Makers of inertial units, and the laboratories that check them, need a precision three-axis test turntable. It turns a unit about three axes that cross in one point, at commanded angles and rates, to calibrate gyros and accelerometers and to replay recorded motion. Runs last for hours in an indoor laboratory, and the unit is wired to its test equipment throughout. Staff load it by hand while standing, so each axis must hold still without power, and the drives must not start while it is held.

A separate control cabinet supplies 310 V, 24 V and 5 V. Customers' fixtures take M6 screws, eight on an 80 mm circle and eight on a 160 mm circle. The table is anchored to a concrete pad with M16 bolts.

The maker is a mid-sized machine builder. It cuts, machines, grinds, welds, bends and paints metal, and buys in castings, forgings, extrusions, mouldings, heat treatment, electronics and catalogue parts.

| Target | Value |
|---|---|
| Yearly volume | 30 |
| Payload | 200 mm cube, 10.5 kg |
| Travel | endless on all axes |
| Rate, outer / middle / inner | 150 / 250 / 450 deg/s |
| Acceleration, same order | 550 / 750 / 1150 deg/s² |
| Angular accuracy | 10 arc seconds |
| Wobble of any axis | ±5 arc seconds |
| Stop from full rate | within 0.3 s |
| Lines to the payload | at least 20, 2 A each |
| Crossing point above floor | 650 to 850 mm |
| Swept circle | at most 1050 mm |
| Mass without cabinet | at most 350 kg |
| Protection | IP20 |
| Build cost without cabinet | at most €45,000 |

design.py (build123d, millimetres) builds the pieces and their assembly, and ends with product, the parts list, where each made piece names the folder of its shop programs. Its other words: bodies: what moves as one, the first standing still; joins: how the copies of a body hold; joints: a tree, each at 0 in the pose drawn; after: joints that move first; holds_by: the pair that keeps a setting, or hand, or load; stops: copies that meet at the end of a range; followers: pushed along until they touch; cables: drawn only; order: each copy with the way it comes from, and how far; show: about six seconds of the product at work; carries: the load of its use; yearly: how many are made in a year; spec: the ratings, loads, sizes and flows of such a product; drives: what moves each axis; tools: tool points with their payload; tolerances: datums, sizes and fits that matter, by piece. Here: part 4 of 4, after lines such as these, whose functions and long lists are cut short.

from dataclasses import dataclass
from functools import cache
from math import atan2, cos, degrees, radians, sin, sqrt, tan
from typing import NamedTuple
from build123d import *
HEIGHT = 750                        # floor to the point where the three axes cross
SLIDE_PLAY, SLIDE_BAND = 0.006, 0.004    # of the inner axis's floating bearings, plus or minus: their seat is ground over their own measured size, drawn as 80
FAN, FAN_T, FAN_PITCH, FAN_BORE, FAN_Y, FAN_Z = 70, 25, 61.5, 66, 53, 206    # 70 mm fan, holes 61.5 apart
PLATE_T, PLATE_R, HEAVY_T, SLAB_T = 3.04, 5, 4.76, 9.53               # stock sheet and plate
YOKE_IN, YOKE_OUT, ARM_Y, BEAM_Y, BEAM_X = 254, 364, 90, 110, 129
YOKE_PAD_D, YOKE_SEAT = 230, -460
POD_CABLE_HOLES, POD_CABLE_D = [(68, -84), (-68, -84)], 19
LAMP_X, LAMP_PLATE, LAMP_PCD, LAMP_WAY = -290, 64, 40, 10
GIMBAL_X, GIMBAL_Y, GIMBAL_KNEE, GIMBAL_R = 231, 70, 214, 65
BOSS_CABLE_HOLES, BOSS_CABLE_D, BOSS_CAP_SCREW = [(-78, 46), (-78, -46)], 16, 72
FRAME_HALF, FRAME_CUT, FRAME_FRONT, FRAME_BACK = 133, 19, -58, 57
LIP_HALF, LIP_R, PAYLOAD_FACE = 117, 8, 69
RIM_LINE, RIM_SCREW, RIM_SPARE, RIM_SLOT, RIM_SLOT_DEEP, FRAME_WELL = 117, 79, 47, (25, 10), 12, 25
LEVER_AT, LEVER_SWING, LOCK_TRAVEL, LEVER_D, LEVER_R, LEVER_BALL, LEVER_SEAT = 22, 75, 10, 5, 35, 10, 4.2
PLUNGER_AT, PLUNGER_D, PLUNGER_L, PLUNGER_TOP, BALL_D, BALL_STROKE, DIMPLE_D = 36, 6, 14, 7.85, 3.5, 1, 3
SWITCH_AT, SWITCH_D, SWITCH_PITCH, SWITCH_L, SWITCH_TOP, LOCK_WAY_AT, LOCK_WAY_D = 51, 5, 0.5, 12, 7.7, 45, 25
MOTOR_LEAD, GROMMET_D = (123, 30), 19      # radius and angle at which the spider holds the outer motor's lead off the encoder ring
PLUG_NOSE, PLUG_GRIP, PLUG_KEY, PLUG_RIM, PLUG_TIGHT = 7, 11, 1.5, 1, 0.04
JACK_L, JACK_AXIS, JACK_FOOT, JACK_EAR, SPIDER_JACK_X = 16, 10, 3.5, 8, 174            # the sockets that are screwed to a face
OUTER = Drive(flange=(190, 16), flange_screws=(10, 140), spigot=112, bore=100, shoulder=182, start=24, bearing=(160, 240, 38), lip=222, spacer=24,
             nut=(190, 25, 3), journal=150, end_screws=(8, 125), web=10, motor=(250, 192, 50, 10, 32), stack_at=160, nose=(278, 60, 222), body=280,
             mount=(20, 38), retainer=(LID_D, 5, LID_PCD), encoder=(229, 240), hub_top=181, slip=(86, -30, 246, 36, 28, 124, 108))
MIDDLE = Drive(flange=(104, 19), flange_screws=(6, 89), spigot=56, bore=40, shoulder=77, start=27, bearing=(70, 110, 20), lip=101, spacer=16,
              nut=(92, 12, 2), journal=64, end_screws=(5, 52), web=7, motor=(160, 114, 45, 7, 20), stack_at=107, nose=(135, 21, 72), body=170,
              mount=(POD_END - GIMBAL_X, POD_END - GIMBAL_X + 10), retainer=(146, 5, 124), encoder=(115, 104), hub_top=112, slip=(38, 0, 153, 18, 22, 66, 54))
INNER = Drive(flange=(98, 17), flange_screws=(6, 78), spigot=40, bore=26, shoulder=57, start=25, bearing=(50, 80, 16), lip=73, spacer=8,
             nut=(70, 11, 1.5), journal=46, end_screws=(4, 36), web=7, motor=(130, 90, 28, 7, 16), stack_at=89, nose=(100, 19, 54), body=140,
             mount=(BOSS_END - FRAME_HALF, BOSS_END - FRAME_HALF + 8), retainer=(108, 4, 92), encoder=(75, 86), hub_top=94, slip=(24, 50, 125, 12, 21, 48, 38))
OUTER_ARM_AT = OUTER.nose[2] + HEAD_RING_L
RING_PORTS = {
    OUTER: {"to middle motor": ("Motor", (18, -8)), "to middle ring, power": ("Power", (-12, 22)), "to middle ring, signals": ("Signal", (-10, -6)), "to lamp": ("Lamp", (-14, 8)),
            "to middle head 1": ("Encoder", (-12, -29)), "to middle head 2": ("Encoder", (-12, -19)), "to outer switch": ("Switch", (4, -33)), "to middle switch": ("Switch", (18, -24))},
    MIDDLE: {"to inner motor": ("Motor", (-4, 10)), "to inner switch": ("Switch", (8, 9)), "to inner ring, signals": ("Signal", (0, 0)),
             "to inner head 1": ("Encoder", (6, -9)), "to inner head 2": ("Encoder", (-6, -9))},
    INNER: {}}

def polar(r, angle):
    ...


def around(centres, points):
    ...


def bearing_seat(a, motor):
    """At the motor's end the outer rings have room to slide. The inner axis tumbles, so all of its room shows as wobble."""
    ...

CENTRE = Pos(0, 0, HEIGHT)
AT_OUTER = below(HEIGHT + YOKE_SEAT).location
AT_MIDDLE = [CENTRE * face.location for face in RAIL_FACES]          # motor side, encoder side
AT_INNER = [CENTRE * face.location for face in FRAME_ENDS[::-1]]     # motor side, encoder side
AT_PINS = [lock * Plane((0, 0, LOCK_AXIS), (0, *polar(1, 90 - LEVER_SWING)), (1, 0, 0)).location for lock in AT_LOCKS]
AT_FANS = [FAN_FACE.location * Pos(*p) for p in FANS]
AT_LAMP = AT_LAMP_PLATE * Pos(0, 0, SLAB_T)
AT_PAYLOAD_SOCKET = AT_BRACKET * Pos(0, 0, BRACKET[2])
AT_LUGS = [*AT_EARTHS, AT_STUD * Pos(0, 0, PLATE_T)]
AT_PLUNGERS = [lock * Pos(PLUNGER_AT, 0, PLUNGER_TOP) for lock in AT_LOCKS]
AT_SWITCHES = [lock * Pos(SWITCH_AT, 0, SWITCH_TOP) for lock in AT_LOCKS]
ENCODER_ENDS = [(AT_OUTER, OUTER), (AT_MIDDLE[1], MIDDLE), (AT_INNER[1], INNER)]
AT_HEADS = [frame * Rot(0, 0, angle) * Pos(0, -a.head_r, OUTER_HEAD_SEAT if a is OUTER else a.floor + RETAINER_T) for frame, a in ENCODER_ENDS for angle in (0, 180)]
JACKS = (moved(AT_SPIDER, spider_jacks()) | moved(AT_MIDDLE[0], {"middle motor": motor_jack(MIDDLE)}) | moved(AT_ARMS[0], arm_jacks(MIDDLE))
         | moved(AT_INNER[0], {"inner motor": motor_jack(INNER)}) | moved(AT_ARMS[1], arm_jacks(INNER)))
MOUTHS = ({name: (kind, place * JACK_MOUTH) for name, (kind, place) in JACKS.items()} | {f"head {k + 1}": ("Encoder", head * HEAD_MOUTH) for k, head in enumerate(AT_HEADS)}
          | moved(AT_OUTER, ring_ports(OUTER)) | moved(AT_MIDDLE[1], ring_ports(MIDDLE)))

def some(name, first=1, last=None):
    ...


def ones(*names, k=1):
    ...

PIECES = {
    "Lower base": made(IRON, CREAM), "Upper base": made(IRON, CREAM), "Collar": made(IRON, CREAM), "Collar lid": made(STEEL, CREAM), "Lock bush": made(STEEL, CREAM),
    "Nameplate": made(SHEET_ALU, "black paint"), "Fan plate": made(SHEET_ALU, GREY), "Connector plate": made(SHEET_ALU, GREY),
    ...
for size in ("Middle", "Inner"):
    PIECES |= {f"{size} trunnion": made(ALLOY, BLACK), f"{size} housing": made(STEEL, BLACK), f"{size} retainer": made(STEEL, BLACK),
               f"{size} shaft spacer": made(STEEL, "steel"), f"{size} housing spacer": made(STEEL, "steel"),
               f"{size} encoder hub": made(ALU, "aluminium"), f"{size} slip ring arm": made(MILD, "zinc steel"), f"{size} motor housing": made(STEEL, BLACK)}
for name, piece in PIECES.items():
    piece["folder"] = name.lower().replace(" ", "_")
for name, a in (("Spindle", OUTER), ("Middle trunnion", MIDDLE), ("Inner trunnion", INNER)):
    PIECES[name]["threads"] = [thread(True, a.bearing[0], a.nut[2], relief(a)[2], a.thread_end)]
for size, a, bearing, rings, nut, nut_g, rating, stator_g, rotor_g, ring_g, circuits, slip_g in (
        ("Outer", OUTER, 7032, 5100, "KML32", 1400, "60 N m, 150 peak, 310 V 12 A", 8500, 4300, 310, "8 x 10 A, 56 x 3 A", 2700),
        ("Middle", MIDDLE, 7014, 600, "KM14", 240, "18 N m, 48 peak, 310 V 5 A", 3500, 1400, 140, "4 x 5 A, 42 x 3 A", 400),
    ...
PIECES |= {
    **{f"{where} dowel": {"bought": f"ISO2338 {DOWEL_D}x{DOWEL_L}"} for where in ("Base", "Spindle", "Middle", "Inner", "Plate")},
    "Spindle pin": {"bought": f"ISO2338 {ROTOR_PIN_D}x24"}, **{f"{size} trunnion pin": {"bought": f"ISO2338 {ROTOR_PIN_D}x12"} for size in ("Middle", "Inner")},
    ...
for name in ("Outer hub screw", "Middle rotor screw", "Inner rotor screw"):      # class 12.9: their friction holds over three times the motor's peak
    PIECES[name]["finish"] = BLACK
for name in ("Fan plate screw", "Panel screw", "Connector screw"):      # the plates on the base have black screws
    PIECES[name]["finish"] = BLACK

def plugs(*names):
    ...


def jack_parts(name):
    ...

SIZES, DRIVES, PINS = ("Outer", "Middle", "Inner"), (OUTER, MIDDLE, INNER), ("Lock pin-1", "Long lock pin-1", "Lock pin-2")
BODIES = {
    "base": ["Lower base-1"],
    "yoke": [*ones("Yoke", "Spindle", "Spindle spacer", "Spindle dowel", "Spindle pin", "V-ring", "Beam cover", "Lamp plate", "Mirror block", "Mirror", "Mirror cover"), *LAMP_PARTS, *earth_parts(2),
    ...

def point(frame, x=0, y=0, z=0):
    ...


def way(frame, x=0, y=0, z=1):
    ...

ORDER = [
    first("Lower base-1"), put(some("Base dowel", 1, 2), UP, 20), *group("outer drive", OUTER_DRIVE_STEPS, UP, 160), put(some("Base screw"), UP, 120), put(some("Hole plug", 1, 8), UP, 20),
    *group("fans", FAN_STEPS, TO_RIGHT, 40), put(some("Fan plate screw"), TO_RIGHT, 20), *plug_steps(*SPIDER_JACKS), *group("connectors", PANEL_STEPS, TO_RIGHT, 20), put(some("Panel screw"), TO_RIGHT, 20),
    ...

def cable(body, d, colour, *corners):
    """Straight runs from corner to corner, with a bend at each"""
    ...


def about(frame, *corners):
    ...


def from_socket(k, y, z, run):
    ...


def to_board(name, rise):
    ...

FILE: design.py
def to_plug(name, run=0, aside=(0, 0)):
    """Into a plug's back; aside leaves room for a second lead."""
    return about(MOUTHS[name][1], *[(*aside, PLUG_GRIP + run)] * (run > 0), (*aside, PLUG_GRIP))


def from_plug(name, run, aside=(0, 0)):
    return to_plug(name, run, aside)[::-1]


def from_jack(name, run=0):
    return about(MOUTHS[name][1], (0, 0, -JACK_L), *[(0, 0, -JACK_L - run)] * (run > 0))


def to_stub(k, angle, z, run=0):
    """To the side of a slip ring's stub, at height z of its drive."""
    frame, a = ENCODER_ENDS[k]
    return about(frame, *[(*polar(run, angle), z)] * (run > 0), (*polar(a.slip[3] / 2, angle), z))


def to_lug(k, angle, run=0, rise=1.5):
    return about(AT_LUGS[k - 1], *[(*polar(run, angle), rise + 0.1)] * (run > 0), (*polar(4, angle), 1.6))


def through(frame, hole, inside, turn_at, aside=(0, 0)):
    """Out through a cable way; aside leaves room for a second cable."""
    x, y = around([hole], [aside])[0]
    return about(frame, (x, y, inside), (x, y, turn_at))


def coil(a, angle, lift=0):
    return (*polar((a.motor[0] + a.motor[1]) / 4 - 1.5, angle), a.stack_at + a.motor[2] + a.motor[3] + lift)


def along_beam(name, side_of, y, z, aside=(0, 0)):
    """From a plug in the outer slip ring, along the beam, to the foot of an arm."""
    return [*from_plug(name, z - YOKE_SEAT + OUTER.slip[1] - PLUG_GRIP, aside), *about(CENTRE, (side_of * BEAM_X, y, z), (side_of * 310, y, z + 65))]


def along_rail(name, y, z, run=21.5, aside=(0, 0)):
    """From a plug in the middle slip ring, round the gimbal's left rail."""
    return [*from_plug(name, run, aside), point(CENTRE, PLUG_GRIP + run - GIMBAL_X, y, z)]


def from_switch(k, run):
    return about(AT_SWITCHES[k], (0, 0, -SWITCH_L), (0, 0, -SWITCH_L - run))


UNDER_SPIDER = OUTER_ARM_AT + HEAVY_T + JACK_AXIS      # height of the sockets' axes, in the outer drive
OVER_ARM = [a.mount[1] + PLATE_T + JACK_AXIS for a in (MIDDLE, INNER)]
LOW, LEAD = HEIGHT + YOKE_SEAT - UNDER_SPIDER, polar(MOTOR_LEAD[0] - 1.5, MOTOR_LEAD[1])
EARTH = "green-yellow"

# Supply, all from the control cabinet through the four connectors on the base:
#   310 V motor bus, from three fused servo amplifiers: outer 12 A, middle 5 A, inner 2 A at their peak; motor connector, 1.5 and 0.5 mm2.
#     the safety relay drops the contactor. Dropped, also by a power cut, its back contacts put braking resistors across all three windings.
#     There are no holding brakes: the axes are balanced, and the hand bolts hold them at rest.
#   5 V, 1.5 A: two read heads an axis, each to an encoder input of the controller, which takes their mean, and the stators' thermistors; encoder connector.
#   24 V, 0.45 A: junction board, with its fuse, to two fans and the lamp, whose tiers the cabinet switches; supply connector.
#     The lamp's line also takes 24 V and 0 V to the three bolt switches. They report through the encoder connector, and the amplifiers are enabled only while all three bolts are drawn.
#   25 lines for the unit under test, each fused at 3 A in the cabinet: AWG 24 in ETFE for 150 C, 60 K warm with all at 3 A; signal connector.
#   Earth: motor connector, stud on the connector plate, spider, outer slip ring, yoke and both its housings, middle slip ring, both housings of the gimbal,
#     inner slip ring, inner frame. A toothed washer bites through the coat under each lug.
# Motor leads are orange and encoder leads blue, so that none is taken for an earth lead. A thermistor's two wires are drawn with its motor's cable
CABLES = [
    # In the base: from the connectors to the sockets under the spider
    cable("base", 6, "orange", *from_socket(0, 4, 3, 21), (216, 62, LOW), *to_plug("outer motor")),
    cable("base", 7, "orange", *from_socket(0, -4, 0, 36), (212, 34, LOW), *to_plug("outer ring, power")),
    cable("base", 6.5, "grey", *from_socket(1, 0, 0, 36), (212, -36, LOW), *to_plug("outer ring, signals")),
    cable("base", 5, "blue", *from_socket(3, -4, -2, 10), (203, 2, LOW), *to_plug("outer ring, sensors")),
    cable("base", 3.5, "blue", *from_socket(3, 4, 3, 12), (226, 90, 40), (120, 140, 12), (*polar(OUTER.head_r, 90), 12), *to_plug("head 1")),
    cable("base", 3.5, "blue", *from_socket(3, 3, -4, 12), (228, 28, 10), (120, -110, 10), (*polar(OUTER.head_r, 270), 10), *to_plug("head 2")),
    cable("base", 4, "black", *from_socket(2, 0, 0, 15), (222, -10, 82), *to_board("J1", 28)),
    cable("base", 3, EARTH, *from_socket(0, 2, -6, 12), (236, 18, 66), *to_lug(8, 0)),
    cable("base", 3, EARTH, *to_lug(8, 180)[::-1], (236, -20, 68), (222, -62, 55), *to_lug(1, 0, 22, 2)),
    # from those sockets to the stator and to the outer slip ring; fans and lamp
    cable("base", 6, "orange", *from_jack("outer motor"), (*LEAD, LOW), (*LEAD, HEIGHT + YOKE_SEAT - coil(OUTER, 0)[2])),
    cable("base", 7, "orange", *from_jack("outer ring, power", 70), *to_stub(0, -27, UNDER_SPIDER)),
    cable("base", 5, "blue", *from_jack("outer ring, sensors"), *to_stub(0, -3, UNDER_SPIDER)),
    cable("base", 6.5, "grey", *from_jack("outer ring, signals", 70), *to_stub(0, 23, UNDER_SPIDER)),
    cable("base", 3, EARTH, *to_lug(1, 270), (160, -94, 40), (140, -94, LOW), *to_stub(0, 50, UNDER_SPIDER, 60)),
    cable("base", 3, "black", *about(AT_FANS[1], (0, 0, -FAN_T), (0, 0, -74)), *to_board("J2", 56)),
    cable("base", 3, "black", *about(AT_FANS[0], (0, 0, -FAN_T), (0, 0, -74)), *to_board("J3", 56)),
    cable("base", 3.5, "black", *to_board("J4", 24)[::-1], (152, -60, 78), (125, -112, 60), (112, -112, LOW), *to_stub(0, 75, UNDER_SPIDER, 60)),
    # In the yoke: to the middle motor, the middle slip ring and the middle read heads
    cable("yoke", 5, "orange", *along_beam("to middle motor", 1, -40, -390, (0, -1.5)), *through(AT_MIDDLE[0], POD_CABLE_HOLES[1], 92, MIDDLE.mount[1] + JACK_AXIS, (2, 0)), *to_plug("middle motor")),
    cable("yoke", 5, "orange", *from_jack("middle motor", 14), point(AT_MIDDLE[0], *coil(MIDDLE, -48, 2.5))),
    cable("yoke", 4.5, "orange", *along_beam("to middle ring, power", -1, 48, -390, (0, 1.5)), *through(AT_MIDDLE[1], POD_CABLE_HOLES[1], 92, OVER_ARM[0]), *to_plug("middle ring, power")),
    cable("yoke", 4.5, "orange", *from_jack("middle ring, power"), *to_stub(1, 231, OVER_ARM[0])),
    cable("yoke", 8.5, "grey", *along_beam("to middle ring, signals", -1, -34, -388), *through(AT_MIDDLE[1], POD_CABLE_HOLES[0], 86, OVER_ARM[0], (-1, 1.2)), *to_plug("middle ring, signals")),
    cable("yoke", 8.5, "grey", *from_jack("middle ring, signals"), *to_stub(1, 309, OVER_ARM[0])),
    cable("yoke", 3.5, "blue", *along_beam("to middle head 1", -1, -56, -398), *through(AT_MIDDLE[1], POD_CABLE_HOLES[0], 108, 186, (1.6, -5.2)), *to_plug("head 3", 61)),
    cable("yoke", 3.5, "blue", *along_beam("to middle head 2", -1, -48, -392), *through(AT_MIDDLE[1], POD_CABLE_HOLES[0], 74, 192, (4.8, -2.4)), *to_plug("head 4", 67)),
    # earth, bolt switches and lamp
    cable("yoke", 3, EARTH, point(AT_OUTER, -OUTER.slip[0] / 2, 0, -26), *to_lug(2, 0)),
    cable("yoke", 3, EARTH, *along_beam("to middle motor", 1, -30, -384, (0, 3)), *through(AT_MIDDLE[0], POD_CABLE_HOLES[1], 82, 166, (-3, 1)), point(AT_MIDDLE[0], -80, -25, 166), *to_lug(3, 290)),
    cable("yoke", 3, EARTH, *along_beam("to middle ring, power", -1, 38, -390, (0, -2.8)), *through(AT_MIDDLE[1], POD_CABLE_HOLES[1], 100, 166, (4, -2.5)), point(AT_MIDDLE[1], -26, -89, 166), *to_lug(4, 180)),
    cable("yoke", 3, EARTH, *to_lug(4, 70), point(AT_MIDDLE[1], 12, -66, OVER_ARM[0]), *to_stub(1, 270, OVER_ARM[0], 35)),
    cable("yoke", 2.5, "black", *from_switch(0, 25), *to_plug("to outer switch", 13)),
    cable("yoke", 2.5, "black", *along_beam("to middle switch", 1, -54, -398), *about(CENTRE, (302, -58, -110), (302, -88, -55)), *from_switch(1, 11.5)[::-1]),
    cable("yoke", 3.5, "black", *along_beam("to lamp", -1, 10, -392)[:3], *about(CENTRE, (LAMP_X, 20, -320), (LAMP_X, 60, -110), (LAMP_X, 80, -35), (LAMP_X, 80, 33), (LAMP_X, 36, 76), (LAMP_X, 0, 76)),
          point(AT_LAMP, z=12)),
    # In the gimbal: to the inner motor, the inner slip ring and the inner read heads
    cable("gimbal", 4, "orange", *along_rail("to inner motor", 46, -195, aside=(-2, 0)), *through(AT_INNER[0], BOSS_CABLE_HOLES[1], 64, INNER.mount[1] + JACK_AXIS, (0, -1.8)), *to_plug("inner motor", 16)),
    cable("gimbal", 4, "orange", *from_jack("inner motor", 13), point(AT_INNER[0], *coil(INNER, 330, 2))),
    cable("gimbal", 6.5, "grey", *along_rail("to inner ring, signals", 0, 60, 22.5), point(CENTRE, -197.5, 46, 195), *through(AT_INNER[1], BOSS_CABLE_HOLES[0], 64, OVER_ARM[1]), *to_plug("inner ring, signals")),
    cable("gimbal", 6.5, "grey", *from_jack("inner ring, signals"), *to_stub(2, 150, OVER_ARM[1])),
    cable("gimbal", 3.5, "blue", *along_rail("to inner head 1", -49, 190, 14), *through(AT_INNER[1], BOSS_CABLE_HOLES[1], 60, 146, (2.8, -0.6)), *to_plug("head 5", 39)),
    cable("gimbal", 3.5, "blue", *along_rail("to inner head 2", -43, 198, 31), *through(AT_INNER[1], BOSS_CABLE_HOLES[1], 68, 149, (-0.5, 3.2)), *about(AT_INNER[1], (30, -22, 149), (30, 25, 149)), *to_plug("head 6", 42)),
    # earth and bolt switch
    cable("gimbal", 3, EARTH, *along_rail("to inner motor", 38, -195, aside=(3, 0)), *through(AT_INNER[0], BOSS_CABLE_HOLES[1], 68, 138, (0, 2.5)), point(AT_INNER[0], -77, -20, 138), *to_lug(5, 266)),
    cable("gimbal", 3, EARTH, *along_rail("to inner ring, signals", -55, 202, 22, (12, 0)), *through(AT_INNER[1], BOSS_CABLE_HOLES[1], 74, 138, (-1.8, -3.2)), point(AT_INNER[1], -24, -71, 138), *to_lug(6, 170)),
    cable("gimbal", 3, EARTH, *to_lug(6, 60), point(AT_INNER[1], 16, -52, OVER_ARM[1]), *to_stub(2, 300, OVER_ARM[1])),
    cable("gimbal", 2.5, "black", *along_rail("to inner switch", 20, -186, 14), *about(CENTRE, (-150, 56, -190), (-88, 56, -205), (-40, 79, -205)), *from_switch(2, 10.7)[::-1]),
    # In the inner frame: the inner slip ring's leads end in the payload connector's crimp contacts, its earth lead in a lug
    *[cable("frame", 4.5, "grey", point(AT_INNER[1], s * 4.2, 0, INNER.slip[1]), point(CENTRE, s * 4.2, 0, RIM_LINE), point(AT_PAYLOAD_SOCKET, s * 4.2, 0, -9)) for s in (-1, 1)],
    cable("frame", 2, EARTH, point(AT_INNER[1], 7.6, -1.5, INNER.slip[1]), *about(CENTRE, (7.6, -1.5, RIM_LINE), (7.6, FRAME_FRONT + 1, RIM_LINE)), *to_lug(7, 180))]

PLUGGED = ({name: jack_parts(name)[0] for name in JACKS} | {f"head {k}": f"Read head-{k}" for k in range(1, len(AT_HEADS) + 1)}
           | {name: f"{size} slip ring case-1" for size, a in zip(SIZES, DRIVES) for name in RING_PORTS[a]})
RELEASED, PAYLOAD_CUBE, PAYLOAD_KG = 2 * LEVER_SWING, 200, 10.5
product = {
    "name": "Three-axis precision rate table",
    "yearly": 30,
    "pieces": PIECES,
    "bodies": BODIES,
    "joins": [["Outer stator-1", "Collar-1", "glue"], ["Middle stator-1", "Middle motor housing-1", "glue"], ["Inner stator-1", "Inner motor housing-1", "glue"],
              ["Nameplate-1", "Upper base-1", "glue"], ["Mirror-1", "Mirror block-1", "glue"], ["Dust cap-1", "Payload connector-1", "press"], ["V-ring-1", "Spindle-1", "press"],
              ["Earth stud-1", "Connector plate-1", "press"], ["Spindle pin-1", "Spindle-1", "press"],
              *[[f"{size} trunnion pin-{k}", f"{size} trunnion-{k}", "press"] for size in SIZES[1:] for k in (1, 2)],
              *[[*plugs(name), socket, "press"] for name, socket in PLUGGED.items()],
              *[[c, "Upper base-1", "press"] for c in some("Hole plug", 1, 8)],
              *[[c, "Spider-1", "press"] for c in some("Standoff", 1, 4)],            # self-clinching: the sheet flows into their groove
              *[[c, holder, "press"] for name, n, holder in (("Base dowel", 2, "Lower base-1"), ("Spindle dowel", 1, "Yoke-1"), ("Middle dowel", 2, "Gimbal-1"), ("Inner dowel", 2, "Inner frame-1"),
                                                            ("Plate dowel", 2, "Inner frame-1"), ("Stop bar pin", 2, "Stop bar-1"), ("Spider grommet", 1, "Spider-1"), ("Middle grommet", 3, "Yoke-1"), ("Inner grommet", 3, "Gimbal-1"))
                for c in some(name, 1, n)]],
    "joints": [
        {"name": "outer", "type": "hinge", "on": "base", "moves": "yoke", "at": [0, 0, HEIGHT + YOKE_SEAT], "axis": [0, 0, 1], "after": {"outer bolt": RELEASED}},
        {"name": "middle", "type": "hinge", "on": "yoke", "moves": "gimbal", "at": [0, 0, HEIGHT], "axis": [1, 0, 0], "after": {"middle bolt": RELEASED}},
        {"name": "inner", "type": "hinge", "on": "gimbal", "moves": "frame", "at": [0, 0, HEIGHT], "axis": [0, 0, 1], "after": {"inner bolt": RELEASED}},
        *[{"name": f"{size.lower()} bolt", "type": "screw", "on": "gimbal" if k == 2 else "yoke", "moves": f"{size.lower()} bolt", "at": point(AT_PINS[k]), "axis": way(AT_PINS[k]),
           "pitch": LOCK_TRAVEL * 360 / RELEASED, "range": [0, RELEASED], "holds_by": [f"Plunger ball-{k + 1}", PINS[k]]} for k, size in enumerate(SIZES)],
        *[{"name": f"{size.lower()} ball", "type": "slide", "on": "gimbal" if k == 2 else "yoke", "moves": f"{size.lower()} ball", "at": point(AT_PLUNGERS[k]), "axis": way(AT_PLUNGERS[k], z=-1),
           "range": [0, BALL_STROKE]} for k, size in enumerate(SIZES)]],
    "followers": [{"joint": f"{size.lower()} ball", "between": [f"Plunger ball-{k + 1}", PINS[k]], "toward": -1} for k, size in enumerate(SIZES)],
    "stops": [{"joint": f"{size.lower()} bolt", "at": at, "between": [f"Lock lever-{k + 1}", f"{size} lock body-1"]} for k, size in enumerate(SIZES) for at in (0, RELEASED)],
    "drives": [{"joint": size.lower(), "by": ones(f"{size} stator", f"{size} rotor"), "rated": rated, "peak": peak, "speed": speed, "brake": False}
               for size, rated, peak, speed in (("Outer", 60, 150, 150), ("Middle", 18, 48, 250), ("Inner", 5, 12, 450))],
    "tools": [{"on": "Payload plate-1", "at": [0, PAYLOAD_FACE - PAYLOAD_CUBE / 2, HEIGHT], "payload_kg": PAYLOAD_KG}],
    "carries": [{"on": ["Payload plate-1"], "newtons": round(9.81 * PAYLOAD_KG)}],
    "cables": CABLES,
    "tolerances": {"Inner motor housing": {"features": [{"at": [bearing_seat(INNER, True) / 2, 0, (INNER.start + INNER.top) / 2], "size": [-SLIDE_BAND, SLIDE_BAND]}]}},
    "order": ORDER,
    "show": [{"move": {f"{size.lower()} bolt": RELEASED for size in SIZES}, "seconds": 0.8}, {"light": True, "seconds": 0.2},
             {"move": {"inner": 90}, "seconds": 0.6}, {"move": {"middle": 90}, "seconds": 0.8}, {"move": {"outer": 90}, "seconds": 1},
             {"move": {"outer": 360, "middle": 360, "inner": 720}, "seconds": 2.6}],
    "spec": {"grams": 300000, "size": [900, None, None], "ip": 20, "loads": [{"joint": size.lower(), "newton_metres": peak} for size, peak in zip(SIZES, (150, 48, 12))]},
}
